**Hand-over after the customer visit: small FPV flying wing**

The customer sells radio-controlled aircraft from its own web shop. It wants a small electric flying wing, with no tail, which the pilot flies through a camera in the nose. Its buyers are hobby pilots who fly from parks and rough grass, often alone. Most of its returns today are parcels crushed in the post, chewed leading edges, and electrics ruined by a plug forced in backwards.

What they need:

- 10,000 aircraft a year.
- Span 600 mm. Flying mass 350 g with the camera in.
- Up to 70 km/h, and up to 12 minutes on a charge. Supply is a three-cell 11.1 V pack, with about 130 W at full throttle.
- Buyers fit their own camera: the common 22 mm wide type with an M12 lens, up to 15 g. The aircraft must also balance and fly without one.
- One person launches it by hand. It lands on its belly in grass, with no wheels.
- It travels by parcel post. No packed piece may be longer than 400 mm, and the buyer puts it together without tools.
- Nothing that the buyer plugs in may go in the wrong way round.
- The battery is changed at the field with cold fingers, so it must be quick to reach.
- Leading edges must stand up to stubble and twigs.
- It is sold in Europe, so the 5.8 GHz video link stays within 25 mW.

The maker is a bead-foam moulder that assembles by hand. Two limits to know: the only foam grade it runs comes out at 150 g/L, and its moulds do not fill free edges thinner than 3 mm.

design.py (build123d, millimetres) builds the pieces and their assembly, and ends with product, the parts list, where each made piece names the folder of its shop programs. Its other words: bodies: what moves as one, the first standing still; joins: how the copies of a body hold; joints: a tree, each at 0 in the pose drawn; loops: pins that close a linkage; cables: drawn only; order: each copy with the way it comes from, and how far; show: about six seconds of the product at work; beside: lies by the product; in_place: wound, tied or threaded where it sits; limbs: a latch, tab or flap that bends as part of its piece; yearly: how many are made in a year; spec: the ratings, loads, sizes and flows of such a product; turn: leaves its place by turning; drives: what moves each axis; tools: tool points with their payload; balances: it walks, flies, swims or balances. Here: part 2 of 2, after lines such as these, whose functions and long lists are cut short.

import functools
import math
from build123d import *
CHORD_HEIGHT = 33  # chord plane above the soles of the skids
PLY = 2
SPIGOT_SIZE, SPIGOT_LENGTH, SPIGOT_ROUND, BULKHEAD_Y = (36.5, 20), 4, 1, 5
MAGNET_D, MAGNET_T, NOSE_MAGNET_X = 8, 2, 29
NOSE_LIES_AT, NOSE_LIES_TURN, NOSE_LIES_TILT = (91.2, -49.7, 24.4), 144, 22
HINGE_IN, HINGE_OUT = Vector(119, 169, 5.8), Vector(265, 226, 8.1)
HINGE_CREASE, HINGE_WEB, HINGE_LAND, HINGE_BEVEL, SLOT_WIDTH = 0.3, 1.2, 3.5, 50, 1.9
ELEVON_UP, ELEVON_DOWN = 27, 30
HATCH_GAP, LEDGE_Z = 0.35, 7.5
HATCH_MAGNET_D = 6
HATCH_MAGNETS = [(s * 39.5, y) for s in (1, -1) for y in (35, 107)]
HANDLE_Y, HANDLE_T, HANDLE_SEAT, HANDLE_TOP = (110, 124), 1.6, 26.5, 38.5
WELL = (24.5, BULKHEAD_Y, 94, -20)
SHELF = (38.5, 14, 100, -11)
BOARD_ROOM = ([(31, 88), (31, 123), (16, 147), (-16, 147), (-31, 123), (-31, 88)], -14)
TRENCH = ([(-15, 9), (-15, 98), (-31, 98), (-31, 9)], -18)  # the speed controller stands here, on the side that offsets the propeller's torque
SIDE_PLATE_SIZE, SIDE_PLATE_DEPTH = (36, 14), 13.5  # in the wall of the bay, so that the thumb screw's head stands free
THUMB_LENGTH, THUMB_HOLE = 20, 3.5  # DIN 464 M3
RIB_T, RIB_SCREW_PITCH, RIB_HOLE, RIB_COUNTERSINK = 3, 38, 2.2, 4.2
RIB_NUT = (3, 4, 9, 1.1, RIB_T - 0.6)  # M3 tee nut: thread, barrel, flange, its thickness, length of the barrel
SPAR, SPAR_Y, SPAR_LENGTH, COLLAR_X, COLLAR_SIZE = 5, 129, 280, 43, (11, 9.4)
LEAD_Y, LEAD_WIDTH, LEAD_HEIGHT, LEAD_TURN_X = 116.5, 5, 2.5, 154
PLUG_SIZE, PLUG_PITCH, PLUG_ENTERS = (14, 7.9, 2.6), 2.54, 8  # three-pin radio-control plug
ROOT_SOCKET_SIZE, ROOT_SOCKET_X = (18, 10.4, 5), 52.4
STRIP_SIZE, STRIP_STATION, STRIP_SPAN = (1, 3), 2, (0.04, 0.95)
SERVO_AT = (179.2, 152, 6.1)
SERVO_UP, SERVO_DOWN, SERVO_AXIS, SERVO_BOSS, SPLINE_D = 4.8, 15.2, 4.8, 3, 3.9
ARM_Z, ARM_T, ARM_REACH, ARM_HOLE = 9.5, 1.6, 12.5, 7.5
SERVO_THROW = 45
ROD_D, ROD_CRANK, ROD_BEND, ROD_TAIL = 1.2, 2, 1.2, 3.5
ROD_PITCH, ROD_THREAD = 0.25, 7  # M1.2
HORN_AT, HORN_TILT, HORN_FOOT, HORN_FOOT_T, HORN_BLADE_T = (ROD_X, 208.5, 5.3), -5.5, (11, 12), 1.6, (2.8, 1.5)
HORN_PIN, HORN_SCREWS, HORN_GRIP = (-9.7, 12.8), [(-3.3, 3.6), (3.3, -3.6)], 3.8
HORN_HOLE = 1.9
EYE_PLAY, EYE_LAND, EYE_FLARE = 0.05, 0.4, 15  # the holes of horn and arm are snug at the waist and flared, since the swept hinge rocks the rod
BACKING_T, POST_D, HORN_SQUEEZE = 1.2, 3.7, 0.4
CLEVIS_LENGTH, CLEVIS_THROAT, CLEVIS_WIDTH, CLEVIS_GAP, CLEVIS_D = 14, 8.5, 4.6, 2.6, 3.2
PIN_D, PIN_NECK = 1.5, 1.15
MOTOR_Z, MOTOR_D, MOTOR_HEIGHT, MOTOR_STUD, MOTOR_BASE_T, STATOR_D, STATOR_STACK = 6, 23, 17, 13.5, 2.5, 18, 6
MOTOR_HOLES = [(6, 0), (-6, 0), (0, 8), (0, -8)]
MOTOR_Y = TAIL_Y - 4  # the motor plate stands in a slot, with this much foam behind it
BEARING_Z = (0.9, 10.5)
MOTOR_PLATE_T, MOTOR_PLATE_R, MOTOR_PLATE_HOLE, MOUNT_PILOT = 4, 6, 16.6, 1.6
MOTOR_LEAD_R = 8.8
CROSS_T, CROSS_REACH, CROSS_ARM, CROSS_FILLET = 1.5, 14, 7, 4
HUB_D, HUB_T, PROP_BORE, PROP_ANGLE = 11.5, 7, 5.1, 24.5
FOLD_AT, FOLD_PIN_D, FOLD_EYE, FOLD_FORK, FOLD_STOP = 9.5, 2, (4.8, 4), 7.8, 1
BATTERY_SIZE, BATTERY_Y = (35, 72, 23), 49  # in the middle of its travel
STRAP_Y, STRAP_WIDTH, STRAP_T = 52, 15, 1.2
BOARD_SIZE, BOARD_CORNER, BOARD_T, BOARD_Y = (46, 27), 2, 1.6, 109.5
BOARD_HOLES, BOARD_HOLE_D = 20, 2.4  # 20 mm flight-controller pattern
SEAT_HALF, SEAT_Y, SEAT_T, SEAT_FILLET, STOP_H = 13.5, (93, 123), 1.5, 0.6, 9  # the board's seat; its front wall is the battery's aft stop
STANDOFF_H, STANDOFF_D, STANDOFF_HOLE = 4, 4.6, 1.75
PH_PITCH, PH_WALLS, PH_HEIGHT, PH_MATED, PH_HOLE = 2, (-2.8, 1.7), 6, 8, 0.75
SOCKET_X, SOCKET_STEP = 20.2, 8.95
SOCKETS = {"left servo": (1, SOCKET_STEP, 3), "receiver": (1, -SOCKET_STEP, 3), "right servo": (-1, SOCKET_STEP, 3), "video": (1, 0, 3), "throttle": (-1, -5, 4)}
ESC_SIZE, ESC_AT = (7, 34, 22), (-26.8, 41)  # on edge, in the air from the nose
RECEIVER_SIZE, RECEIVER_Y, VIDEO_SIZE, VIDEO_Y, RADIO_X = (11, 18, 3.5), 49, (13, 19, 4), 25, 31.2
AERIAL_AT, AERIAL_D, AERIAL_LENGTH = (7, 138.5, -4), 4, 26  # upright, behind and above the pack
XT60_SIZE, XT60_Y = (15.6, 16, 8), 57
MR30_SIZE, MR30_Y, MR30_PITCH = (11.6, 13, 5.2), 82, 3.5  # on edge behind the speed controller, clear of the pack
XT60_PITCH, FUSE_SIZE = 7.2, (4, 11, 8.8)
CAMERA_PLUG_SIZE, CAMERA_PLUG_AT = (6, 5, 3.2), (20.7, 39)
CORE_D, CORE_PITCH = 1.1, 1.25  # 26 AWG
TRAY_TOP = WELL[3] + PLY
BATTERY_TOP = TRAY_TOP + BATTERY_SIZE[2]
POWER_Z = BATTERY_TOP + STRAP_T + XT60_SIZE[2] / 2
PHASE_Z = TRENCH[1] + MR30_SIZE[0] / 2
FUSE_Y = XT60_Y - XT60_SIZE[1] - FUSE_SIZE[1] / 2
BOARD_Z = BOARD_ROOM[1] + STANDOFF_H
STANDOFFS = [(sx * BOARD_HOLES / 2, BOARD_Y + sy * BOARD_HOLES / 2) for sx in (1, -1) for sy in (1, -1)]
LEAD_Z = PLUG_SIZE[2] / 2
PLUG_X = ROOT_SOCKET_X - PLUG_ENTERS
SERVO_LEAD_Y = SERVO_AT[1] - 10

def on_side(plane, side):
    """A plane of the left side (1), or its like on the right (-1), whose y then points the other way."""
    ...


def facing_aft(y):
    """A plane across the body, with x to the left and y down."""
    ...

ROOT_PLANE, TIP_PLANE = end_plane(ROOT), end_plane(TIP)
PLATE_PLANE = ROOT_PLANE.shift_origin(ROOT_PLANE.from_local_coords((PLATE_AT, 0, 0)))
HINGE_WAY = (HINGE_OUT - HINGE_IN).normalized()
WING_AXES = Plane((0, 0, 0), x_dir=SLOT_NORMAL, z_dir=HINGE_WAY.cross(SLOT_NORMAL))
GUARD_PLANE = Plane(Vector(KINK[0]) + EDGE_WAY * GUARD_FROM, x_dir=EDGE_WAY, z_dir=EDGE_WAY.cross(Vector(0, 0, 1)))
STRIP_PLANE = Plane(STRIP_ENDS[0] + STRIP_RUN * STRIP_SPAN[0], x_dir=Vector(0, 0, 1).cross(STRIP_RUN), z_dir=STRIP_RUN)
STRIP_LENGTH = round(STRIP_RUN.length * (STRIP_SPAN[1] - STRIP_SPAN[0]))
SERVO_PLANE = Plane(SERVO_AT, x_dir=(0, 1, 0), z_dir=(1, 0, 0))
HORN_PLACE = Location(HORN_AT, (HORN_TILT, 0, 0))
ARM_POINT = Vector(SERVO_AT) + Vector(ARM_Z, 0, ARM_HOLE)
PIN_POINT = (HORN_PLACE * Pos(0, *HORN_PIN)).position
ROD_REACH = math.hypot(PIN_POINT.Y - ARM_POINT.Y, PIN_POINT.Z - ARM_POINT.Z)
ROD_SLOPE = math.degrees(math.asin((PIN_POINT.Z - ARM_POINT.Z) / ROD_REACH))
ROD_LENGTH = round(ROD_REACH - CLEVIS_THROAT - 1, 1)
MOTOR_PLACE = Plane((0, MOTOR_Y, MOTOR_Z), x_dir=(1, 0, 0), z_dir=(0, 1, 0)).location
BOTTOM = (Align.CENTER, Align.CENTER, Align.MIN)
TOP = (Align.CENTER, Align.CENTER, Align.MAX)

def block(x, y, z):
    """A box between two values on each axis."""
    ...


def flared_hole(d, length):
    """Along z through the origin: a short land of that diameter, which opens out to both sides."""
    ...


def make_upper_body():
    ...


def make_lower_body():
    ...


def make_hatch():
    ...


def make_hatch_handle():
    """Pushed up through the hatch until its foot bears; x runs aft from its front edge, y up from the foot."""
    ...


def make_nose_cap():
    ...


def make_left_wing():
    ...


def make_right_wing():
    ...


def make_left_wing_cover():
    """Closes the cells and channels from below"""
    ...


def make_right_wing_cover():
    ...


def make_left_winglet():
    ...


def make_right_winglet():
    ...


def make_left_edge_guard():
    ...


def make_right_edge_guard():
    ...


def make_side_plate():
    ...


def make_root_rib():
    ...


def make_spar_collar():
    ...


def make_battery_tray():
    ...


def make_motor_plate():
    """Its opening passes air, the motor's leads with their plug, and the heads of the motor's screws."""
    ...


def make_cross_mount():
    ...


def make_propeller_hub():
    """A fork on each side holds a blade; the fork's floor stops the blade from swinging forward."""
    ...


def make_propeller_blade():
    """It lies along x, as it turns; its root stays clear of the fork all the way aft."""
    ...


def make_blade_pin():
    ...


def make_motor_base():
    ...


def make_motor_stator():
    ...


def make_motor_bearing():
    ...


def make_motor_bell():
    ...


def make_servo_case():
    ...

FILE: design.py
def make_servo_arm():
    """The output shaft with its arm and the arm's screw."""
    hub, top = SERVO_UP + SERVO_BOSS + 0.2, ARM_Z + ARM_T / 2
    with BuildPart() as arm:
        with Locations((0, 0, hub)):
            Cylinder(SPLINE_D / 2, 4, align=TOP)
            Cylinder(3.1, top - hub, align=BOTTOM)
        with BuildSketch(Plane.XY.offset(top - ARM_T)):
            Polygon((-2.6, 0), (2.6, 0), (1.7, ARM_REACH - 1.7), (-1.7, ARM_REACH - 1.7), align=None)
            with Locations((0, ARM_REACH - 1.7)):
                Circle(1.7)
        extrude(amount=ARM_T)
        with Locations((0, ARM_HOLE, ARM_Z), (0, ARM_REACH - 1.7, ARM_Z)):
            add(flared_hole(ROD_D + EYE_PLAY, ARM_T + 1), mode=Mode.SUBTRACT)
        with Locations((0, 0, top)):
            Cylinder(1.6, 0.8, align=BOTTOM)
    return arm.part


def make_pushrod():
    """The crank of its Z-bend lies along x through the origin; the rod runs aft."""
    with BuildPart() as rod:
        with BuildLine() as path:
            FilletPolyline((ROD_CRANK, -ROD_TAIL), (ROD_CRANK, 0), (-ROD_CRANK, 0), (-ROD_CRANK, ROD_LENGTH), radius=ROD_BEND)
        with BuildSketch(facing_aft(-ROD_TAIL)):
            with Locations((ROD_CRANK, 0)):
                Circle(ROD_D / 2)
        sweep(path=path.line)
    return rod.part


def make_clevis():
    """The pin is moulded on one cheek and snaps into the other; a nail springs them apart, and the clevis turns on the rod to set neutral."""
    inner, outer = CLEVIS_GAP / 2, CLEVIS_WIDTH / 2
    catch = (inner + outer) / 2
    with BuildPart() as clevis:
        with BuildSketch(Plane.YZ):
            with Locations((-CLEVIS_THROAT / 2, 0)):
                SlotCenterToCenter(CLEVIS_THROAT, CLEVIS_D + 0.4)
        extrude(amount=outer, both=True)
        with Locations(facing_aft(-CLEVIS_LENGTH)):
            Cylinder(CLEVIS_D / 2, CLEVIS_LENGTH - CLEVIS_THROAT, align=BOTTOM)
        add(block((-inner, inner), (-CLEVIS_THROAT, 5), (-5, 5)), mode=Mode.SUBTRACT)
        with Locations(facing_aft(0)):
            Hole(ROD_D / 2)  # M1.2
        with Locations(Plane.YZ.offset(outer)):
            CounterBoreHole(PIN_NECK / 2 + 0.05, PIN_D / 2 + 0.25, outer - catch, depth=outer)
        with BuildSketch():
            Polygon((-inner, 0), (outer, 0), (outer, PIN_NECK / 2 - 0.1), (catch + 0.05, PIN_D / 2), (catch + 0.05, PIN_NECK / 2),
                    (inner - 0.05, PIN_NECK / 2), (inner - 0.25, PIN_D / 2), (-inner, PIN_D / 2), align=None)
        revolve(axis=Axis.X)
    return clevis.part


def make_horn(eye_d=PIN_D + EYE_PLAY):
    """The blade thickens from its eye to its foot, against a knock from the side."""
    reach, height = HORN_PIN
    root, eye = (t / 2 for t in HORN_BLADE_T)
    with BuildPart() as horn:
        with BuildSketch(Plane.YZ):
            Polygon((-HORN_FOOT[1] / 2 + 0.5, 0.5), (HORN_FOOT[1] / 2 - 1, 0.5), (reach + 1.6, height + 1.6), (reach - 2, height - 1), align=None)
            with Locations(HORN_PIN):
                Circle(2.5)
        extrude(amount=root, both=True)
        with BuildSketch(Plane.XZ):
            Polygon((0, 0), (root, 0), (root, HORN_FOOT_T), (eye, height - 1), (eye, height + 3), (0, height + 3), align=None)
            mirror(about=Plane.YZ)
        extrude(amount=20, both=True, mode=Mode.INTERSECT)
        with BuildSketch():
            RectangleRounded(*HORN_FOOT, 1.5)
            with Locations(*HORN_SCREWS):
                Circle(HORN_HOLE / 2, mode=Mode.SUBTRACT)
        extrude(amount=HORN_FOOT_T)
        with Locations(Plane.YZ.shift_origin((0, *HORN_PIN))):
            add(flared_hole(eye_d, 2 * root), mode=Mode.SUBTRACT)
    return horn.part


def make_backing_plate():
    """Lies under the elevon; the horn is screwed down on its two posts, which limit the squeeze on the foam"""
    with BuildPart() as plate:
        with BuildSketch():
            RectangleRounded(*HORN_FOOT, 1.5)
        extrude(amount=-BACKING_T)
        with BuildSketch():
            with Locations(*HORN_SCREWS):
                Circle(POST_D / 2)
        extrude(amount=HORN_GRIP, taper=1)
        with Locations((0, 0, HORN_GRIP)), Locations(*HORN_SCREWS):
            Hole(0.675)
    return plate.part


# Electrics

def make_board_seat():
    """Four standoffs on one frame, which is let into the floor; its front wall stops the battery short of the board."""
    front, rear = SEAT_Y
    with BuildPart() as seat:
        with BuildSketch() as frame:
            with Locations((0, (front + rear) / 2)):
                Rectangle(2 * SEAT_HALF, rear - front)
            fillet(frame.vertices().group_by(Axis.Y)[-1], 3)
            with Locations((0, BOARD_Y)):
                RectangleRounded(14, 16, 3, mode=Mode.SUBTRACT)
        extrude(amount=-SEAT_T)
        with BuildSketch(), Locations((0, front + SEAT_T / 2 + 0.1)):
            Rectangle(2 * SEAT_HALF, SEAT_T + 0.2)
        extrude(amount=STOP_H, taper=1)
        fillet(seat.edges().filter_by(Axis.X).filter_by_position(Axis.Z, 0, 0).filter_by_position(Axis.Y, front + 1, front + 2), SEAT_FILLET)
        with Locations(*STANDOFFS):
            Cone(STANDOFF_D / 2 + 0.1, STANDOFF_D / 2, STANDOFF_H, align=BOTTOM)
        fillet(seat.edges().filter_by(lambda e: e.is_closed).group_by(Axis.Z)[0], SEAT_FILLET)
        with BuildSketch(), Locations(*[(x, (front + y) / 2) for x, y in STANDOFFS if y < BOARD_Y]):  # ribs behind the wall
            Rectangle(1.1, STANDOFFS[1][1] - front - 1)
        extrude(amount=STANDOFF_H - 1, taper=1)
        with Locations(*STANDOFFS):
            Hole(STANDOFF_HOLE / 2)
    return seat.part


def socket_place(name):
    """On the board, with the socket's keyed wall toward the edge."""
    side, y, _ = SOCKETS[name]
    return Pos(side * SOCKET_X, y, BOARD_T) * Rot(0, 0, -90 * side)


def socket_pins(name):
    """Where its pins stand on the board, pin 1 first."""
    count = SOCKETS[name][2]
    return [(socket_place(name) * Pos((k - (count - 1) / 2) * PH_PITCH, 0)).position for k in range(count)]


def make_flight_controller():
    with BuildPart() as board:
        with BuildSketch():
            RectangleRounded(*BOARD_SIZE, BOARD_CORNER)
            with GridLocations(BOARD_HOLES, BOARD_HOLES, 2, 2):
                Circle(BOARD_HOLE_D / 2, mode=Mode.SUBTRACT)
            with Locations(*[(pin.X, pin.Y) for name in SOCKETS for pin in socket_pins(name)]):
                Circle(PH_HOLE / 2, mode=Mode.SUBTRACT)
        extrude(amount=BOARD_T)
    return board.part


def ph_socket(pins):
    """A shroud with a slot in one wall, which takes the plug's key one way only."""
    half, (back, front) = (pins - 1) * PH_PITCH / 2, PH_WALLS
    with BuildPart() as socket:
        add(block((-half - 1.95, half + 1.95), (back, front), (0, PH_HEIGHT)))
        add(block((-half - 1.45, half + 1.45), (back + 0.5, front - 0.5), (1.8, PH_HEIGHT)), mode=Mode.SUBTRACT)
        add(block((0.5 - half, half - 0.5), (0, front), (1.8, PH_HEIGHT)), mode=Mode.SUBTRACT)
        with Locations((0, 0, -3.4)), GridLocations(PH_PITCH, 0, pins, 1):
            Box(0.5, 0.5, 3.4 + PH_HEIGHT - 0.5, align=BOTTOM)
    return socket.part


def ph_plug(pins):
    half, (back, front) = (pins - 1) * PH_PITCH / 2, PH_WALLS
    with BuildPart() as plug:
        add(block((-half - 1.44, half + 1.44), (back + 0.51, front - 0.51), (1.8, PH_HEIGHT)))
        add(block((0.6 - half, half - 0.6), (0, front), (1.8, PH_HEIGHT)))  # the key
        chamfer(plug.edges().group_by(Axis.Z)[0], 0.3)
        add(block((-half - 1.9, half + 1.9), (back, front), (PH_HEIGHT, PH_MATED)))
        with GridLocations(PH_PITCH, 0, pins, 1):
            Box(0.46, 0.46, PH_HEIGHT, align=BOTTOM, mode=Mode.SUBTRACT)
    return plug.part


def make_board_socket():
    return ph_socket(SOCKETS["receiver"][2])


def make_board_plug():
    return ph_plug(SOCKETS["receiver"][2])


def make_throttle_socket():
    return ph_socket(SOCKETS["throttle"][2])


def make_throttle_plug():
    return ph_plug(SOCKETS["throttle"][2])


def servo_plug_outline(play):
    with BuildSketch() as outline:
        Rectangle(PLUG_SIZE[1] + play, PLUG_SIZE[2] + play)
        chamfer(outline.vertices().group_by(Axis.Y)[-1], 0.7)  # the key
    return outline.sketch


def make_servo_plug():
    """Its nose is at the origin, and it points along -z."""
    with BuildPart() as plug:
        extrude(servo_plug_outline(0), amount=PLUG_SIZE[0])
        with GridLocations(PLUG_PITCH, 0, 3, 1):
            Box(0.6, 0.6, 7, align=BOTTOM, mode=Mode.SUBTRACT)
    return plug.part


def make_root_socket():
    """The shrouded end of a servo extension lead, with a funnel for the plug."""
    length, width, height = ROOT_SOCKET_SIZE
    with BuildPart() as socket:
        with Locations((0, 0, PLUG_ENTERS)):
            Box(width, height, length, align=TOP)
        extrude(servo_plug_outline(0.1), amount=PLUG_ENTERS, mode=Mode.SUBTRACT)
        chamfer(socket.faces().sort_by(Axis.Z)[-1].inner_wires()[0].edges(), 0.7)
        with GridLocations(PLUG_PITCH, 0, 3, 1):
            Box(0.64, 0.64, 6, align=BOTTOM)
    return socket.part


def sleeved(size, corner):
    """A unit in shrink sleeve, standing on z = 0."""
    with BuildPart() as unit:
        Box(*size, align=BOTTOM)
        fillet(unit.edges(), corner)
    return unit.part


def make_battery():
    return sleeved(BATTERY_SIZE, 2)


def make_speed_controller():
    return sleeved(ESC_SIZE, 1.5)


def make_receiver():
    with BuildPart() as receiver:
        add(sleeved(RECEIVER_SIZE, 0.8))
        with Locations((0, -5, RECEIVER_SIZE[2])):
            Box(3.2, 3.2, 4, align=BOTTOM)  # ceramic aerial
    return receiver.part


def make_video_transmitter():
    return sleeved(VIDEO_SIZE, 0.8)


def make_video_aerial():
    with BuildPart() as aerial:
        Cylinder(AERIAL_D / 2, AERIAL_LENGTH / 2, align=BOTTOM)
        Cylinder(0.8, AERIAL_LENGTH, align=BOTTOM)
    return aerial.part


def make_camera_plug():
    return sleeved(CAMERA_PLUG_SIZE, 0.3)


def make_fuse():
    return sleeved(FUSE_SIZE, 0.5)


def make_battery_strap():
    height = BATTERY_SIZE[2] + PLY
    with BuildPart() as strap:
        with BuildSketch(Plane.XZ):
            with Locations((0, height / 2)):
                RectangleRounded(BATTERY_SIZE[0] + 2 * STRAP_T, height + 2 * STRAP_T, STRAP_T + 0.3)
                RectangleRounded(BATTERY_SIZE[0], height, 0.3, mode=Mode.SUBTRACT)
        extrude(amount=STRAP_WIDTH / 2, both=True)
    return strap.part


def plug_outline(size, inset):
    with BuildSketch(Plane.XZ) as outline:
        Rectangle(size[0] - 2 * inset, size[2] - 2 * inset)
        chamfer(outline.vertices().group_by(Axis.X)[-1], 0.3 * size[2] - inset / 2)  # the key
    return outline.sketch


def socket_half(size):
    """The live half of a power connector, with its tongue pointing aft."""
    with BuildPart() as plug:
        extrude(plug_outline(size, 0), amount=size[1] / 2)
        extrude(plug_outline(size, 0.98), amount=0.5 - size[1] / 2)
    return plug.part


def pin_half(size):
    with BuildPart() as plug:
        extrude(plug_outline(size, 0), amount=-size[1])
        extrude(plug_outline(size, 1), amount=-size[1] / 2, mode=Mode.SUBTRACT)
    return plug.part


def make_battery_plug():
    return socket_half(XT60_SIZE)


def make_controller_plug():
    return pin_half(XT60_SIZE)


def make_phase_plug():
    return socket_half(MR30_SIZE)


def make_motor_plug():
    return pin_half(MR30_SIZE)


# Standard parts

def make_cross_tube():
    with BuildPart() as tube:
        with BuildSketch(Plane.YZ):
            Rectangle(SPAR, SPAR)
            Circle(1.8, mode=Mode.SUBTRACT)
        extrude(amount=SPAR_LENGTH / 2, both=True)
    return tube.part


def make_wing_strip():
    with BuildPart() as strip:
        Box(*STRIP_SIZE, STRIP_LENGTH, align=(Align.CENTER, Align.MIN, Align.MIN))
    return strip.part


def disc_magnet(d):
    with BuildPart() as magnet:
        Cylinder(d / 2, MAGNET_T, align=BOTTOM)
        chamfer(magnet.edges().filter_by(GeomType.CIRCLE), 0.15)
    return magnet.part


def make_nose_magnet():
    return disc_magnet(MAGNET_D)


def make_hatch_magnet():
    return disc_magnet(HATCH_MAGNET_D)


def screw(d, length, head_d, head_h, point):
    """A pan head screw with a cross recess; point is the length of its tapered tip."""
    with BuildPart() as part:
        Cylinder(head_d / 2, head_h, align=BOTTOM)
        fillet(part.edges().sort_by(Axis.Z)[-1], head_h / 2)
        Cylinder(d / 2, length - point, align=TOP)
        with Locations((0, 0, -length)):
            Cone(max(d / 2 - point, 0.1 * d), d / 2, point, align=BOTTOM)
        with Locations((0, 0, head_h)), PolarLocations(0, 2, angular_range=180):
            Box(head_d / 2, d / 5, head_h, mode=Mode.SUBTRACT)
    return part.part


def make_motor_screw():
    return screw(2, 4, 4, 1.6, 0.24)


def make_mount_screw():
    return screw(2.2, 9.5, 4.2, 1.8, 1.76)


def make_board_screw():
    return screw(2.2, 6.5, 4.2, 1.8, 1.76)


def make_horn_screw():
    return screw(1.7, 6.5, 3.2, 1.4, 1.36)


def make_rib_screw():
    with BuildPart() as part:
        with BuildSketch(Plane.XZ):
            Polygon((0, 0), (0, -12), (0.1, -12), (1, -9.6), (1, -1), (2, 0), align=None)
        revolve(axis=Axis.Z)
        with PolarLocations(0, 2, angular_range=180):
            Box(2, 0.4, 1.4, mode=Mode.SUBTRACT)
    return part.part


def make_thumb_screw():
    with BuildPart() as part:
        with Locations((0, 0, 5)):
            Cylinder(6, 2.5, align=BOTTOM)
            with PolarLocations(6, 24):
                Box(0.6, 0.6, 6, rotation=(0, 0, 45), mode=Mode.SUBTRACT)  # knurl
        Cylinder(3, 5, align=BOTTOM)
        Cylinder(1.5, THUMB_LENGTH, align=TOP)
        chamfer(part.edges().sort_by(Axis.Z)[0], 0.4)
    return part.part


def make_rib_nut():
    d, barrel, flange, flange_t, length = RIB_NUT
    with BuildPart() as nut:
        Cylinder(flange / 2, flange_t, align=BOTTOM)
        Cylinder(barrel / 2, length, align=TOP)
        Hole(d / 2)
    return nut.part


def make_propeller_nut():
    with BuildPart() as nut:
        with BuildSketch():
            RegularPolygon(4, 6, major_radius=False)
        extrude(amount=4.7)
        with Locations((0, 0, 4.7)):
            Cone(3.75, 3.2, 1.5, align=BOTTOM)
        Hole(2.5)
    return nut.part


# Where things sit

SIDES = (1, -1)
AIRFRAME = Pos(0, 0, CHORD_HEIGHT)
NOSE_PLACE = Pos(*NOSE_LIES_AT) * Rot(0, 0, NOSE_LIES_TURN) * Rot(NOSE_LIES_TILT, 0, 0)
CROSS_PLACE = AIRFRAME * MOTOR_PLACE * Rot(0, 0, 45)
MOTOR_BASE = CROSS_PLACE * Pos(0, 0, CROSS_T)
PROPELLER_PLACE = AIRFRAME * MOTOR_PLACE * Pos(0, 0, CROSS_T + MOTOR_HEIGHT) * Rot(0, 0, PROP_ANGLE)
BOARD_PLACE = AIRFRAME * Pos(0, BOARD_Y, BOARD_Z)
POWER_PLACE = AIRFRAME * Pos(0, XT60_Y, POWER_Z) * Rot(0, 0, 180)
PHASE_PLACE = AIRFRAME * Pos(ESC_AT[0], MR30_Y, PHASE_Z) * Rot(0, -90, 0)
SIGNALS = [name for name in SOCKETS if name != "throttle"]


def placed(plane, side):
    return AIRFRAME * on_side(plane, side).location


def blade_place(side):
    return PROPELLER_PLACE * Rot(0, 0, 90 - 90 * side)


def blade_pin_place(side):
    return blade_place(side) * Pos(FOLD_AT, 0, HUB_T / 2)


def horn_place(side):
    return AIRFRAME * Location((side * HORN_AT[0], *HORN_AT[1:]), (HORN_TILT, 0, 0))


def rod_place(side):
    return AIRFRAME * Location((side * ARM_POINT.X, ARM_POINT.Y, ARM_POINT.Z), (ROD_SLOPE, 0, 0)) * Rot(0, 90 - 90 * side, 0)


def clevis_place(side):
    return rod_place(side) * Pos(-ROD_CRANK, ROD_REACH, 0)


def root_plug_place(side):
    return AIRFRAME * Plane((side * PLUG_X, LEAD_Y, LEAD_Z), x_dir=(0, side, 0), z_dir=(side, 0, 0)).location


if __name__ == "__main__":
    magnet, hatch_magnet, socket, plug = make_nose_magnet(), make_hatch_magnet(), make_board_socket(), make_board_plug()
    assembly = Compound(children=[
        AIRFRAME * make_lower_body(),  # Lower body-1
        AIRFRAME * make_upper_body(),  # Upper body-1
        AIRFRAME * make_hatch(),  # Hatch-1
        AIRFRAME * Plane.YZ.shift_origin((0, HANDLE_Y[0], HANDLE_SEAT)).location * make_hatch_handle(),  # Hatch handle-1
        NOSE_PLACE * make_nose_cap(),  # Nose cap-1
        *[AIRFRAME * facing_aft(-SPIGOT_LENGTH).location * Pos(s * NOSE_MAGNET_X, 0) * magnet for s in SIDES],  # Nose magnet
        *[NOSE_PLACE * facing_aft(-SPIGOT_LENGTH - MAGNET_T).location * Pos(s * NOSE_MAGNET_X, 0) * magnet for s in SIDES],  # Nose magnet
        *[AIRFRAME * Pos(x, y, LEDGE_Z - MAGNET_T) * hatch_magnet for x, y in HATCH_MAGNETS],  # Hatch magnet
        *[AIRFRAME * Pos(x, y, LEDGE_Z) * hatch_magnet for x, y in HATCH_MAGNETS],  # Hatch magnet
        placed(WING_AXES, 1) * make_left_wing(),  # Left wing-1
        placed(WING_AXES, -1) * make_right_wing(),  # Right wing-1
        placed(Plane.XY, 1) * make_left_wing_cover(),  # Left wing cover-1
        placed(Plane.XY, -1) * make_right_wing_cover(),  # Right wing cover-1
        placed(TIP_PLANE, 1) * make_left_winglet(),  # Left winglet-1
        placed(TIP_PLANE, -1) * make_right_winglet(),  # Right winglet-1
        placed(GUARD_PLANE, 1) * make_left_edge_guard(),  # Left edge guard-1
        placed(GUARD_PLANE, -1) * make_right_edge_guard(),  # Right edge guard-1
        AIRFRAME * Pos(0, SPAR_Y, SPAR / 2) * make_cross_tube(),  # Cross tube-1
        *[placed(Plane.YZ, s) * Pos(SPAR_Y, s * SPAR / 2, COLLAR_X - PLY / 2) * make_spar_collar() for s in SIDES],  # Spar collar
        *[placed(STRIP_PLANE, s) * Rot(0, 0, 90 - 90 * s) * make_wing_strip() for s in SIDES],  # Wing strip
        *[placed(PLATE_PLANE, s) * Pos(0, 0, -SIDE_PLATE_DEPTH - PLY) * make_side_plate() for s in SIDES],  # Side plate
        *[placed(PLATE_PLANE, s) * Pos(0, 0, RIB_T) * Rot(180, 0, 0) * make_root_rib() for s in SIDES],  # Root rib
        *[placed(PLATE_PLANE, s) * Pos(u * RIB_SCREW_PITCH / 2, 0, 0.1) * Rot(180, 0, 0) * make_rib_screw() for s in SIDES for u in SIDES],  # Rib screw
        *[placed(PLATE_PLANE, s) * Pos(0, 0, RIB_T) * make_rib_nut() for s in SIDES],  # Rib nut
        *[placed(PLATE_PLANE, s) * Pos(0, 0, -SIDE_PLATE_DEPTH - PLY) * Rot(180, 0, 0) * make_thumb_screw() for s in SIDES],  # Thumb screw
        *[placed(SERVO_PLANE, s) * make_servo_case() for s in SIDES],  # Servo case
        *[placed(SERVO_PLANE, s) * Rot(0, 0, 90 - 90 * s) * make_servo_arm() for s in SIDES],  # Servo arm
        *[rod_place(s) * make_pushrod() for s in SIDES],  # Pushrod
        *[clevis_place(s) * make_clevis() for s in SIDES],  # Clevis
        *[horn_place(s) * make_horn() for s in SIDES],  # Horn
        *[horn_place(s) * Pos(0, 0, -HORN_GRIP) * make_backing_plate() for s in SIDES],  # Backing plate
        *[horn_place(s) * Pos(u, v, HORN_FOOT_T) * make_horn_screw() for s in SIDES for u, v in HORN_SCREWS],  # Horn screw
        AIRFRAME * MOTOR_PLACE * Pos(0, 0, -MOTOR_PLATE_T) * make_motor_plate(),  # Motor plate-1
        CROSS_PLACE * make_cross_mount(),  # Cross mount-1
        *[CROSS_PLACE * Rot(0, 0, 90 * k) * Pos(CROSS_REACH, 0, CROSS_T) * make_mount_screw() for k in range(4)],  # Mount screw
        *[CROSS_PLACE * Pos(x, y) * Rot(180, 0, 0) * make_motor_screw() for x, y in MOTOR_HOLES],  # Motor screw
        MOTOR_BASE * make_motor_base(),  # Motor base-1
        MOTOR_BASE * make_motor_stator(),  # Motor stator-1
        *[MOTOR_BASE * Pos(0, 0, z) * make_motor_bearing() for z in BEARING_Z],  # Motor bearing
        MOTOR_BASE * make_motor_bell(),  # Motor bell-1
        PROPELLER_PLACE * make_propeller_hub(),  # Propeller hub-1
        *[blade_pin_place(s) * Rot(0, -90, 0) * Pos(-FOLD_AT, 0, -HUB_T / 2) * make_propeller_blade() for s in SIDES],  # Propeller blade
        *[blade_pin_place(s) * Rot(90, 0, 0) * make_blade_pin() for s in SIDES],  # Blade pin
        PROPELLER_PLACE * Pos(0, 0, HUB_T) * make_propeller_nut(),  # Propeller nut-1
        AIRFRAME * Pos(0, 0, WELL[3]) * make_battery_tray(),  # Battery tray-1
        AIRFRAME * Pos(0, BATTERY_Y, TRAY_TOP) * make_battery(),  # Battery-1
        AIRFRAME * Pos(0, STRAP_Y, WELL[3]) * make_battery_strap(),  # Battery strap-1
        POWER_PLACE * make_battery_plug(),  # Battery plug-1
        POWER_PLACE * make_controller_plug(),  # Controller plug-1
        AIRFRAME * Pos(XT60_PITCH / 2, FUSE_Y, POWER_Z - FUSE_SIZE[2] / 2) * make_fuse(),  # Fuse-1
        AIRFRAME * Pos(*ESC_AT, TRENCH[1]) * make_speed_controller(),  # Speed controller-1
        PHASE_PLACE * make_phase_plug(),  # Phase plug-1
        PHASE_PLACE * make_motor_plug(),  # Motor plug-1
        AIRFRAME * Pos(0, 0, BOARD_ROOM[1]) * make_board_seat(),  # Board seat-1
        BOARD_PLACE * make_flight_controller(),  # Flight controller-1
        *[AIRFRAME * Pos(x, y, BOARD_Z + BOARD_T) * make_board_screw() for x, y in STANDOFFS],  # Board screw
        *[BOARD_PLACE * socket_place(name) * socket for name in SIGNALS],  # Board socket
        *[BOARD_PLACE * socket_place(name) * plug for name in SIGNALS],  # Board plug
        BOARD_PLACE * socket_place("throttle") * make_throttle_socket(),  # Throttle socket-1
        BOARD_PLACE * socket_place("throttle") * make_throttle_plug(),  # Throttle plug-1
        *[root_plug_place(s) * make_root_socket() for s in SIDES],  # Root socket
        *[root_plug_place(s) * make_servo_plug() for s in SIDES],  # Servo plug
        AIRFRAME * Pos(RADIO_X, RECEIVER_Y, SHELF[3]) * make_receiver(),  # Receiver-1
        AIRFRAME * Pos(RADIO_X, VIDEO_Y, SHELF[3]) * make_video_transmitter(),  # Video transmitter-1
        AIRFRAME * Pos(*AERIAL_AT) * make_video_aerial(),  # Video aerial-1
        AIRFRAME * Pos(*CAMERA_PLUG_AT, TRAY_TOP) * make_camera_plug(),  # Camera plug-1
    ])


def spot(x, y, z):
    """A point of the airframe as the aircraft stands on the floor."""
    return [round(x, 2), round(y, 2), round(z + CHORD_HEIGHT, 2)]


def copies(name, *numbers):
    return [f"{name}-{n}" for n in numbers]


def made(folder, material, finish, **more):
    return {"folder": folder, "material": material, "finish": finish, **more}


def bought(name, material, finish, grams, **more):
    return {"bought": name, "material": material, "finish": finish, "grams": grams, **more}


def thread(male, d, pitch, start, end):
    return {"male": male, "d": d, "pitch": pitch, "from": list(start), "to": list(end)}


def cable(d, colour, *points):
    """Points are (x, y, z, direction) in the airframe."""
    return {"d": d, "finish": f"{colour} plastic", "through": [["frame", spot(x, y, z), list(way)] for x, y, z, way in points]}


def put(names, way, travel):
    return {"put": names, "from": [round(v, 4) for v in way], "travel": travel}


UP, DOWN, AFT, AHEAD = (0, 0, 1), (0, 0, -1), (0, 1, 0), (0, -1, 0)
HANDS = [(1, 1, "Left", "left"), (-1, 2, "Right", "right")]
EPP = "#1d1d1c plastic"
MOTOR = "brushless outrunner motor 1806, 2400 KV, 3S, 12 A, shaft M5"
PROPELLER = "folding propeller 5 x 4.5 inch, two blades, bore 5, balanced"
SERVO = "slim wing servo 8 g, case 19 x 9 x 20, analogue, 4.8 V, 0.15 N m"
XT60 = "XT60 battery connector pair, 60 A"
MR30 = "MR30 motor connector pair, 3 poles, 15 A"
HINGE_AT = HINGE_IN - Vector(0, 0, HINGE_CREASE + HINGE_WEB / 2)
PLUG_TOP = BOARD_Z + BOARD_T + PH_MATED
NOSE_BACK = Plane(NOSE_PLACE).y_dir
HORN_UP = Plane(HORN_PLACE).z_dir


def elevon(side, n, Hand, hand):
    """The part of the wing between the two slots and behind the web."""
    inner, outer = (WING_AXES.to_local_coords(end - Vector(0, 0, 3.5)).X for end in (HINGE_IN, HINGE_OUT))
    web = WING_AXES.to_local_coords(HINGE_AT - Vector(0, 0, HINGE_WEB / 3)).Z
    return {"name": f"{hand} elevon", "of": f"{Hand} wing-1", "box": [[inner, -400, web - 40], [outer, 400, web]],
            "at": spot(side * HINGE_AT.X, HINGE_AT.Y, HINGE_AT.Z), "axis": [HINGE_WAY.X, side * HINGE_WAY.Y, side * HINGE_WAY.Z],
            "range": [-ELEVON_DOWN, ELEVON_UP], "with": [f"Horn-{n}", f"Backing plate-{n}", *copies("Horn screw", 2 * n - 1, 2 * n)]}


def wing_joins(side, n, Hand, hand):
    glued = [f"{Hand} wing cover-1", f"{Hand} winglet-1", f"{Hand} edge guard-1", f"Wing strip-{n}", f"Root rib-{n}", f"Servo case-{n}", f"Servo plug-{n}"]
    return [*[[name, f"{Hand} wing-1", "glue"] for name in glued], [f"Rib nut-{n}", f"Root rib-{n}", "press"], [f"Servo plug-{n}", f"Root socket-{n}", "press"],
            [f"Root socket-{n}", "Lower body-1", "glue"], [f"Root socket-{n}", "Upper body-1", "glue"],
            [f"Side plate-{n}", "Lower body-1", "glue"], [f"Side plate-{n}", "Upper body-1", "glue"],
            [f"Spar collar-{n}", "Lower body-1", "glue"], [f"Spar collar-{n}", "Cross tube-1", "glue"]]


def wing_steps(side, n, Hand, hand):
    """One wing is built on the bench, slid onto the cross tube and screwed fast from inside the bay."""
    inboard, rod_way = -on_side(PLATE_PLANE, side).z_dir, Plane(rod_place(side)).y_dir
    return [{"group": f"{hand} rib", "steps": [{"put": [f"Root rib-{n}"]}, put([f"Rib nut-{n}"], -inboard, 10)]},
            {"group": f"{hand} servo", "steps": [{"put": [f"Servo case-{n}", f"Servo arm-{n}"]}, {"put": [f"Pushrod-{n}"], "in_place": "threaded"}, put([f"Clevis-{n}"], rod_way, 15)]},
            {"group": f"{hand} wing", "steps": [
                {"put": [f"{Hand} wing-1"]},
                put([f"Wing strip-{n}"], DOWN, 15),
                put([f"{Hand} edge guard-1"], on_side(GUARD_PLANE, side).z_dir, 20),
                put([f"@{hand} rib"], inboard, 15),
                put(copies("Rib screw", 2 * n - 1, 2 * n), inboard, 20),
                put([f"Backing plate-{n}"], -HORN_UP, 10),
                put([f"Horn-{n}"], HORN_UP, 20),
                put(copies("Horn screw", 2 * n - 1, 2 * n), HORN_UP, 25),
                put([f"@{hand} servo"], UP, 30),
                put([f"Servo plug-{n}"], DOWN, 20),
                put([f"{Hand} wing cover-1"], DOWN, 20),
                put([f"{Hand} winglet-1"], on_side(TIP_PLANE, side).z_dir, 15)]},
            put([f"@{hand} wing"], (side, 0, 0), 110),
            put([f"Thumb screw-{n}"], inboard, THUMB_LENGTH + 2)]


def three_cores(signal, points, pins):
    """A flat lead of signal, five volts and ground: its cores run side by side through the points and fan out to the pins."""
    before = Vector(points[0][3]).normalized()
    across, middle = Vector(0, 0, 1).cross(before).normalized(), []
    for *point, way in points:
        ahead = Vector(way).normalized()
        across, before = across - (before + ahead) * across.dot(ahead) / (1 + before.dot(ahead)), ahead
        middle.append((Vector(point), across, way))
    return [cable(CORE_D, colour, *[(*(point + across * k * CORE_PITCH), way) for point, across, way in middle], pin)
            for k, colour, pin in zip((1, 0, -1), (signal, "red", "brown"), pins)]


def plug_pins(name):
    """Signal, five volts and ground, where their cores enter that plug on the board."""
    return [(pin.X, BOARD_Y + pin.Y, PLUG_TOP, DOWN) for pin in socket_pins(name)[:3]]


def servo_lead(side, n, Hand, hand):
    """From the servo to its plug in the wing root, and the extension from the socket there to the board."""
    inboard, (_, y, _) = (-side, 0, 0), SOCKETS[f"{hand} servo"]
    mirrored = lambda way: [(side * u, v, w, heading) for u, v, w, heading in way]
    in_wing = [(SERVO_AT[0] - SERVO_DOWN, SERVO_LEAD_Y, SERVO_AT[2] - 1.5, inboard), (LEAD_TURN_X, SERVO_LEAD_Y - 8, 3, AHEAD), (LEAD_TURN_X, LEAD_Y + 7, LEAD_Z, AHEAD),
               (LEAD_TURN_X - 7, LEAD_Y, LEAD_Z, inboard), (PLUG_X + PLUG_SIZE[0] + 4, LEAD_Y, LEAD_Z, inboard)]
    plug = [(side * (PLUG_X + PLUG_SIZE[0]), LEAD_Y - side * k * CORE_PITCH, LEAD_Z, inboard) for k in (1, 0, -1)]
    in_body = [(ROOT_SOCKET_X - ROOT_SOCKET_SIZE[0], LEAD_Y, LEAD_Z, inboard), (31.5, LEAD_Y, LEAD_Z, inboard), (SOCKET_X + 4.5, BOARD_Y + y - 0.5, 6, inboard)]
    return three_cores("orange", mirrored(in_wing), plug) + three_cores("orange", mirrored(in_body), plug_pins(f"{hand} servo"))

def radio_lead(name, start, x, top):
    """Aft beside the battery, inboard of the thumb screw, and over into its plug."""
    y = BOARD_Y + SOCKETS[name][1]
    way = [(*start, AFT), (x, start[1] + 10, top - 15, AFT), (x, 82, top - 15, AFT), (25.5, y - 7, top - 8, (0, 0.6, 0.8)), (SOCKET_X + 4.5, y, top, (-1, 0, 0))]
    return three_cores("white", way, plug_pins(name))


def phase_wires(k):
    """One phase: from the speed controller to the plug in the open bay, and from there past the board and under the cross tube, in a slack bend, to the motor."""
    x, y = ESC_AT[0], MR30_Y
    pin, lead, out = PHASE_Z + MR30_PITCH * k, 1.7 * k, MOTOR_Z + MOTOR_LEAD_R
    return [cable(1.5, "black", (x, ESC_REAR, pin, AFT), (x - 2, ESC_REAR + 9, pin, AFT), (x, y - MR30_SIZE[1] / 2, pin, AFT)),
            cable(1.5, "black", (x, y + MR30_SIZE[1], pin, (0, 0.5, 0.5 - 0.5 * k)), (lead - 26.5, 104, -11.8, AFT), (lead - 26.5, 112, -5, AFT), (lead - 25, 124.5, -11.5, (0.6, 0.8, 0)),
                  (lead - 9, 137, -11, AFT), (lead - 8, 146, 2, (0, 0.4, 0.9)), (lead, MOTOR_Y - MOTOR_PLATE_T - 2, out, AFT), (lead, MOTOR_Y + CROSS_T + MOTOR_BASE_T - 0.3, out, AFT))]


def camera_lead():
    """Long enough to reach through the notch into a lifted nose; without a camera it lies folded beside the battery."""
    x, y = CAMERA_PLUG_AT
    low = TRAY_TOP + CAMERA_PLUG_SIZE[2] / 2
    way = [(RADIO_X - 4.5, VIDEO_Y + 6, SHELF[3] + VIDEO_SIZE[2], (-0.3, -0.8, 0.5)), (x + 0.4, 19, -4.5, AHEAD), (x, 15, -4.5, AHEAD), (x, 9, (low - 4.5) / 2, DOWN), (x, 15, low, AFT)]
    return three_cores("yellow", way, [(x + k * CORE_PITCH, y - CAMERA_PLUG_SIZE[1] / 2, low, AFT) for k in (1, 0, -1)])


# Supply rails
#   11.1 V, 3-cell 1300 mAh pack, 12 A at full throttle: XT60 plug, 20 A fuse, 16 AWG leads, 30 A speed controller, MR30 plug, three 20 AWG phase wires to the motor.
#   5 V, 2 A from the speed controller, by the throttle lead to J3 of the flight controller, which hands it on with each signal:
#     J1 left servo and J4 right servo (0.6 A each at stall, by an extension to the wing root), J2 receiver (0.1 A), J5 video transmitter with its camera lead (0.4 A).
#     All plugs are keyed, and each signal passes 1 kilohm on its way to the microcontroller.
#   3.3 V, 50 mA from the board's regulator: microcontroller, gyro and accelerometer.
# There is no stop button: the controller cuts the motor when the signal is lost or the pack runs low, and the XT60 plug isolates everything.
# The motor stays off until the pilot has armed it and the accelerometer has sensed the throw; it starts 0.3 s after the push ends.
# The pack has no protection circuit of its own, as usual in model aircraft; the fuse is for a short circuit
# The camera is the payload, and its pocket is empty; its lead waits in the bay.
POLE = XT60_PITCH / 2
ESC_FRONT, ESC_REAR = ESC_AT[1] - ESC_SIZE[1] / 2, ESC_AT[1] + ESC_SIZE[1] / 2
CABLES = [
    *[cable(2.6, colour, (x, BATTERY_Y + 34, BATTERY_TOP, (0, -0.6, 0.8)), (x, BATTERY_Y + 24, POWER_Z + 1, AHEAD), (x, XT60_Y + XT60_SIZE[1] / 2, POWER_Z, AHEAD)) for x, colour in ((POLE, "red"), (-POLE, "black"))],
    cable(2.6, "red", (ESC_AT[0], ESC_FRONT, -12, AHEAD), (-24, 11.5, -1, UP), (-12, 12, 9, (1, 0.1, 0)), (POLE, FUSE_Y - FUSE_SIZE[1] / 2, POWER_Z, AFT)),
    cable(2.6, "black", (ESC_AT[0], ESC_FRONT, -4, AHEAD), (-24, 16, 5, UP), (-14, 20, 13, (0.8, 0.6, 0)), (-POLE, XT60_Y - XT60_SIZE[1], POWER_Z, AFT)),
    *[wire for k in (-1, 0, 1) for wire in phase_wires(k)],
    *three_cores("white", [(ESC_AT[0] + 1, ESC_REAR, -4, AFT), (-21.5, 70, -8.5, AFT), (-21.5, 88, -8.5, AFT), (-26, 98, -1, (0, 0.6, 0.8)), (-SOCKET_X - 4.5, 103.5, 6, (1, 0, 0))], plug_pins("throttle")),
    *[core for hand in HANDS for core in servo_lead(*hand)],
    *radio_lead("receiver", (RADIO_X - 2, RECEIVER_Y + RECEIVER_SIZE[1] / 2, SHELF[3] + 2), 24, 5.5),
    *radio_lead("video", (RADIO_X - 4.5, VIDEO_Y + VIDEO_SIZE[1] / 2, SHELF[3] + 3.4), 22, 9),
    cable(1.1, "grey", (RADIO_X + 4, VIDEO_Y + 6, SHELF[3] + VIDEO_SIZE[2], (0, 0.8, 0.6)), (36, 50, -5.5, AFT), (34, 78, -10, AFT), (28, 100, -10, AFT), (27, 118, -12, AFT),
          (15, 127, -12, (-1, 0.2, 0)), (AERIAL_AT[0], AERIAL_AT[1] - 4.5, AERIAL_AT[2] - 4.5, AFT), (*AERIAL_AT, UP)),
    *camera_lead(),
]

product = {
    "name": "FPV flying wing, 600 mm",
    "yearly": 10000,
    "pieces": {
        **{name: made(name.lower().replace(" ", "_"), "foam", EPP) for name in (
            "Lower body", "Upper body", "Hatch", "Nose cap", "Left wing", "Right wing", "Left wing cover", "Right wing cover", "Left winglet", "Right winglet")},
        "Left edge guard": made("left_edge_guard", "PETG", "#25282c plastic", flexible=True),
        "Right edge guard": made("right_edge_guard", "PETG", "#25282c plastic", flexible=True),
        "Hatch handle": made("hatch_handle", "ABS", "black plastic"),
        **{name: made(name.lower().replace(" ", "_"), "plywood", "plywood") for name in ("Side plate", "Root rib", "Spar collar", "Battery tray", "Motor plate")},
        "Cross mount": made("cross_mount", "aluminium 5052-H32", "black anodised"),
        "Propeller hub": bought(PROPELLER, "pa6, glass-filled", "black plastic", 1.7),
        "Propeller blade": bought(PROPELLER, "pa6, glass-filled", "black plastic", 1.2),
        "Blade pin": bought(PROPELLER, "bearing steel", "steel", 0.2),
        "Pushrod": made("pushrod", "stainless spring steel 301", "stainless steel", threads=[thread(True, ROD_D, ROD_PITCH, (-ROD_CRANK, ROD_LENGTH - ROD_THREAD, 0), (-ROD_CRANK, ROD_LENGTH, 0))]),
        "Clevis": bought("nylon snap clevis for model pushrods, 14 long, thread M1.2, pin 1.5", "pa6", "black plastic", 0.15, flexible=True,
                         threads=[thread(False, ROD_D, ROD_PITCH, (0, -CLEVIS_LENGTH, 0), (0, -CLEVIS_THROAT, 0))]),
        "Horn": made("horn", "PA6-GF30", "black plastic"),
        "Backing plate": made("backing_plate", "PA6", "black plastic"),
        "Board seat": made("board_seat", "ABS", "black plastic"),
        "Flight controller": made("flight_controller", "FR4", "blue"),
        "Motor base": bought(MOTOR, "aluminium 7075", "black anodised", 2.2, threads=[thread(False, 2, 0.4, (x, y, 0), (x, y, MOTOR_BASE_T)) for x, y in MOTOR_HOLES]),
        "Motor stator": bought(MOTOR, "copper on silicon steel", "copper", 7.5),
        "Motor bearing": bought(MOTOR, "bearing steel", "steel", 0.2),
        "Motor bell": bought(MOTOR, "aluminium and steel", "#4a2226 paint", 8, threads=[thread(True, 5, 0.8, (0, 0, MOTOR_HEIGHT), (0, 0, MOTOR_HEIGHT + MOTOR_STUD))]),
        "Servo case": bought(SERVO, "pa6, glass-filled", "#2a2b2e plastic", 7.3),
        "Servo arm": bought(SERVO, "pom", "white plastic", 0.7),
        "Speed controller": bought("brushless speed controller 30 A, 2-4S, with 5 V 2 A output, motor brake and low-voltage cut-off, in shrink sleeve", "circuit board", "#b3261e plastic", 20),
        "Battery": bought("lithium polymer battery, 3 cells, 11.1 V 1300 mAh 30C", "lithium polymer", "#15161a plastic", 108),
        "Battery plug": bought(XT60 + ", socket half", "pa6 and brass", "black plastic", 3.5),
        "Controller plug": bought(XT60 + ", pin half", "pa6 and brass", "black plastic", 3.5),
        "Fuse": bought("low-profile mini blade fuse 20 A, 32 V, in shrink sleeve", "zinc, tinned", "yellow plastic", 0.5),
        "Phase plug": bought(MR30 + ", socket half", "pa6 and brass", "black plastic", 0.7),
        "Motor plug": bought(MR30 + ", pin half", "pa6 and brass", "black plastic", 0.7),
        "Battery strap": bought("hook-and-loop strap 15 x 200", "fabric", "black", 1.5, flexible=True),
        "Receiver": bought("radio receiver 2.4 GHz, 5 V, serial output, ceramic aerial", "circuit board", "#20406a plastic", 1.5),
        "Video transmitter": bought("video transmitter 5.8 GHz 25 mW, 5 V", "circuit board", "#2c6b3c plastic", 2.5),
        "Video aerial": bought("sleeve dipole aerial 5.8 GHz", "brass in shrink sleeve", "black plastic", 1),
        "Camera plug": bought("JST GH plug, 3 pins", "pa6", "white plastic", 0.1),
        "Board socket": bought("JST PH socket B3B-PH-K, 3 pins, keyed, 2 A", "pa6", "white plastic", 0.15),
        "Board plug": bought("JST PH plug PHR-3, 3 pins, keyed, 2 A", "pa6", "white plastic", 0.15),
        "Throttle socket": bought("JST PH socket B4B-PH-K, 4 pins, keyed, 2 A", "pa6", "white plastic", 0.2),
        "Throttle plug": bought("JST PH plug PHR-4, 4 pins, keyed, 2 A", "pa6", "white plastic", 0.2),
        "Servo plug": bought("servo plug, 3 pins, 2.54 mm pitch, keyed", "pa6", "black plastic", 0.4),
        "Root socket": bought("servo extension socket, 3 pins, 2.54 mm pitch, in a keyed shroud", "pa6", "black plastic", 0.7),
        "Cross tube": bought("pultruded carbon tube 5 x 5, bore 3.6, 280 long", "carbon fibre", "#303234 plastic", 6.3),
        "Wing strip": bought("pultruded carbon strip 3 x 1", "carbon fibre", "#303234 plastic", 1.1),
        "Nose magnet": {"bought": "MAGNET 8x2", "finish": "nickel"},
        "Hatch magnet": {"bought": "MAGNET 6x2", "finish": "nickel"},
        "Motor screw": {"bought": "ISO7045 M2x4"},
        "Mount screw": {"bought": "TAPPING 2.2x9.5"},
        "Board screw": {"bought": "TAPPING 2.2x6.5"},
        "Horn screw": {"bought": "TAPPING 1.7x6.5"},
        "Rib screw": {"bought": "WOOD 2x12"},
        "Propeller nut": {"bought": "ISO7040 M5", "finish": "blackened steel"},
        "Thumb screw": bought("knurled thumb screw M3 x 20, with collar, head 12 x 7.5, aluminium", "aluminium 6061", "black anodised", 1.5, threads=[thread(True, 3, 0.5, (0, 0, 0), (0, 0, -THUMB_LENGTH))]),
        "Rib nut": bought("tee nut M3 x 4, four prongs, steel", "mild steel", "zinc steel", 0.6, threads=[thread(False, 3, 0.5, (0, 0, -RIB_NUT[4]), (0, 0, RIB_NUT[3]))]),
    },
    "bodies": {
        "frame": ["Lower body-1"],
        "rotor": ["Motor bell-1", "Propeller hub-1", *copies("Blade pin", 1, 2), "Propeller nut-1"],
        "first blade": ["Propeller blade-1"],
        "second blade": ["Propeller blade-2"],
        **{f"{hand} arm": [f"Servo arm-{n}"] for _, n, _, hand in HANDS},
        **{f"{hand} rod": [f"Pushrod-{n}", f"Clevis-{n}"] for _, n, _, hand in HANDS},
    },
    "joins": [
        *[[name, "Lower body-1", "glue"] for name in ("Upper body-1", "Cross tube-1", "Battery tray-1", "Motor plate-1", "Speed controller-1", "Receiver-1", "Video transmitter-1", "Video aerial-1",
                                                      "Board seat-1", *copies("Nose magnet", 1, 2))],
        ["Motor plate-1", "Upper body-1", "glue"],
        *[[name, "Nose cap-1", "glue"] for name in copies("Nose magnet", 3, 4)],
        *[[name, "Upper body-1", "glue"] for name in copies("Hatch magnet", 1, 2, 3, 4)],
        *[[name, "Hatch-1", "glue"] for name in ("Hatch handle-1", *copies("Hatch magnet", 5, 6, 7, 8))],
        *[[f"Hatch magnet-{n + 4}", f"Hatch magnet-{n}", "magnet"] for n in (1, 2, 3, 4)],
        *[join for hand in HANDS for join in wing_joins(*hand)],
        *[[name, "Flight controller-1", "solder"] for name in ("Throttle socket-1", *copies("Board socket", 1, 2, 3, 4))],
        *[[f"Board plug-{n}", f"Board socket-{n}", "press"] for n in (1, 2, 3, 4)], ["Throttle plug-1", "Throttle socket-1", "press"],
        ["Battery strap-1", "Battery-1", "tie"], ["Battery strap-1", "Battery tray-1", "tie"],
        ["Controller plug-1", "Battery plug-1", "press"], ["Controller plug-1", "Battery strap-1", "rests"], ["Fuse-1", "Controller plug-1", "solder"],
        *[[name, "Propeller hub-1", "press"] for name in copies("Blade pin", 1, 2)],
        ["Phase plug-1", "Motor plug-1", "press"], ["Motor plug-1", "Lower body-1", "rests"], ["Camera plug-1", "Battery tray-1", "rests"],
    ],
    "joints": [
        {"name": "propeller", "type": "hinge", "on": "frame", "moves": "rotor", "at": spot(0, MOTOR_Y + CROSS_T + MOTOR_HEIGHT / 2, MOTOR_Z), "axis": list(AHEAD)},
        # the blades lie folded aft, as the air leaves them when the motor is braked; at 90 they are open
        *[{"name": f"{which} blade", "type": "hinge", "on": "rotor", "moves": f"{which} blade", "at": [round(v, 2) for v in blade_pin_place(side).position],
           "axis": list(Plane(blade_place(side)).y_dir), "range": [0, 90]} for side, which in ((1, "first"), (-1, "second"))],
        *[{"name": f"{hand} servo", "type": "hinge", "on": "frame", "moves": f"{hand} arm", "at": spot(side * (SERVO_AT[0] + SERVO_UP + 1), *SERVO_AT[1:]), "axis": [1, 0, 0],
           "range": [-SERVO_THROW, SERVO_THROW]} for side, _, _, hand in HANDS],
        *[{"name": f"{hand} rod", "type": "ball", "on": f"{hand} arm", "moves": f"{hand} rod", "at": spot(side * ARM_POINT.X, ARM_POINT.Y, ARM_POINT.Z), "axis": [1, 0, 0],
           "range": {"tilt": [-6, 6], "lean": [-6, 6], "turn": [-55, 55]}} for side, _, _, hand in HANDS],
    ],
    "limbs": [elevon(*hand) for hand in HANDS],
    "loops": [{"between": [f"{hand} rod", f"{hand} elevon"], "type": "ball", "at": spot(side * PIN_POINT.X, PIN_POINT.Y, PIN_POINT.Z), "axis": [1, 0, 0]} for side, _, _, hand in HANDS],
    "drives": [
        # 4 mN m an ampere: 8 A steady, 12 A peak; 2400 rpm a volt at 11.1 V without load
        {"joint": "propeller", "by": ["Motor stator-1", "Motor bell-1"], "rated": 0.03, "peak": 0.047, "speed": 159840, "brake": False},
        *[{"joint": f"{hand} servo", "by": [f"Servo case-{n}", f"Servo arm-{n}"], "rated": 0.05, "peak": 0.15, "speed": 600, "brake": False} for _, n, _, hand in HANDS],
    ],
    "tools": [{"on": "Lower body-1", "at": spot(0, -SPIGOT_LENGTH, 0), "payload_kg": 0.015}],
    "balances": True,
    "beside": ["Nose cap-1", *copies("Nose magnet", 3, 4)],
    "cables": CABLES,
    "order": [
        {"put": ["Lower body-1"]},
        put(copies("Nose magnet", 1, 2), AHEAD, 10),
        {"group": "tray", "steps": [{"put": ["Battery tray-1"]}, {"put": ["Battery strap-1"], "in_place": "threaded"}]},
        put(["@tray"], UP, 50),
        put(["Board seat-1", "Motor plate-1", *copies("Side plate", 1, 2), *copies("Root socket", 1, 2)], UP, 40),
        {"group": "spar", "steps": [{"put": ["Cross tube-1"]}, put(["Spar collar-1"], (1, 0, 0), 115), put(["Spar collar-2"], (-1, 0, 0), 115)]},
        put(["@spar"], UP, 30),
        put(["Receiver-1", "Video transmitter-1", "Video aerial-1", "Camera plug-1"], UP, 40),
        put(["Upper body-1"], UP, 40),
        put(copies("Hatch magnet", 1, 2, 3, 4), UP, 30),
        *[step for hand in HANDS for step in wing_steps(*hand)],
        {"group": "motor", "steps": [{"put": ["Motor base-1", "Motor stator-1", "Motor bearing-1", "Motor bearing-2", "Motor bell-1"]},
                                     put(["Cross mount-1"], AHEAD, 10), put(copies("Motor screw", 1, 2, 3, 4), AHEAD, 10)]},
        # The motor's plug goes first, through the plate and under the cross tube; it comes out the same way.
        {"put": ["Motor plug-1"], "path": [[0, 0, 5.2], [0, 28, 0], [9, 14, 0], [12.4, 9, 0], [0, 0, 13], [0, 15.5, 0], [5.4, 0, 0], [0, 35, 0]]},
        put(["@motor"], AFT, 20),
        put(copies("Mount screw", 1, 2, 3, 4), AFT, 35),
        put(["Speed controller-1"], UP, 45),
        put(["Phase plug-1"], AHEAD, 10),
        {"group": "board", "steps": [{"put": ["Flight controller-1"]}, put(["Throttle socket-1", *copies("Board socket", 1, 2, 3, 4)], UP, 10)]},
        put(["@board"], UP, 50),
        put(copies("Board screw", 1, 2, 3, 4), UP, 45),
        put(["Throttle plug-1", *copies("Board plug", 1, 2, 3, 4)], UP, 40),
        {"put": ["Battery-1"], "path": [[0, 7.5, 0], [0, 0, 55]]},
        {"group": "power plug", "steps": [{"put": ["Battery plug-1"]}, put(["Controller plug-1"], AHEAD, 12), put(["Fuse-1"], AHEAD, 5)]},
        put(["@power plug"], UP, 35),
        {"group": "hatch", "steps": [{"put": ["Hatch-1"]}, put(["Hatch handle-1", *copies("Hatch magnet", 5, 6, 7, 8)], DOWN, 35)]},
        put(["@hatch"], UP, 30),
        put(["Propeller hub-1", *copies("Propeller blade", 1, 2), *copies("Blade pin", 1, 2)], AFT, 20),
        put(["Propeller nut-1"], AFT, 12),
        {"group": "nose", "steps": [{"put": ["Nose cap-1"]}, put(copies("Nose magnet", 3, 4), NOSE_BACK, 12)]},
        put(["@nose"], UP, 30),
    ],
    "show": [
        {"move": {"left servo": 45, "right servo": 45}, "seconds": 0.6},
        {"move": {"left servo": -45, "right servo": -45}, "seconds": 0.9},
        {"move": {"left servo": 45, "right servo": -45}, "seconds": 0.8},
        {"move": {"left servo": -45, "right servo": 45}, "seconds": 0.9},
        {"move": {"first blade": 90, "second blade": 90}, "seconds": 0.6},
        # open blades reach below the skids, so on the floor the propeller turns folded
        {"move": {"first blade": 0, "second blade": 0}, "seconds": 0.6},
        {"move": {"left servo": 15, "right servo": 15, "propeller": 720}, "seconds": 1},
        {"move": {"left servo": 0, "right servo": 0, "propeller": 3600}, "seconds": 2, "steady": True},
    ],
    "spec": {
        "grams": 350,
        "size": [600, None, None], "volts": 11.1, "watts": 130, "run_hours": 0.2,
        # 9 N mm of air load at 70 km/h and 25 to bend the foam web
        "work": [{"drive": f"{hand} servo", "by": "motor", "out": f"{hand} elevon", "travel": 40, "newtons": 35, "rated": 50} for *_, hand in HANDS],
        # full thrust, and each servo at stall
        "loads": [{"on": "Propeller hub-1", "newtons": 4.5, "way": list(AHEAD)},
                  *[{"on": f"Horn-{n}", "newtons": 20, "way": list(AFT), "at": spot(side * PIN_POINT.X, PIN_POINT.Y, PIN_POINT.Z)} for side, n, _, _ in HANDS]],
    },
}
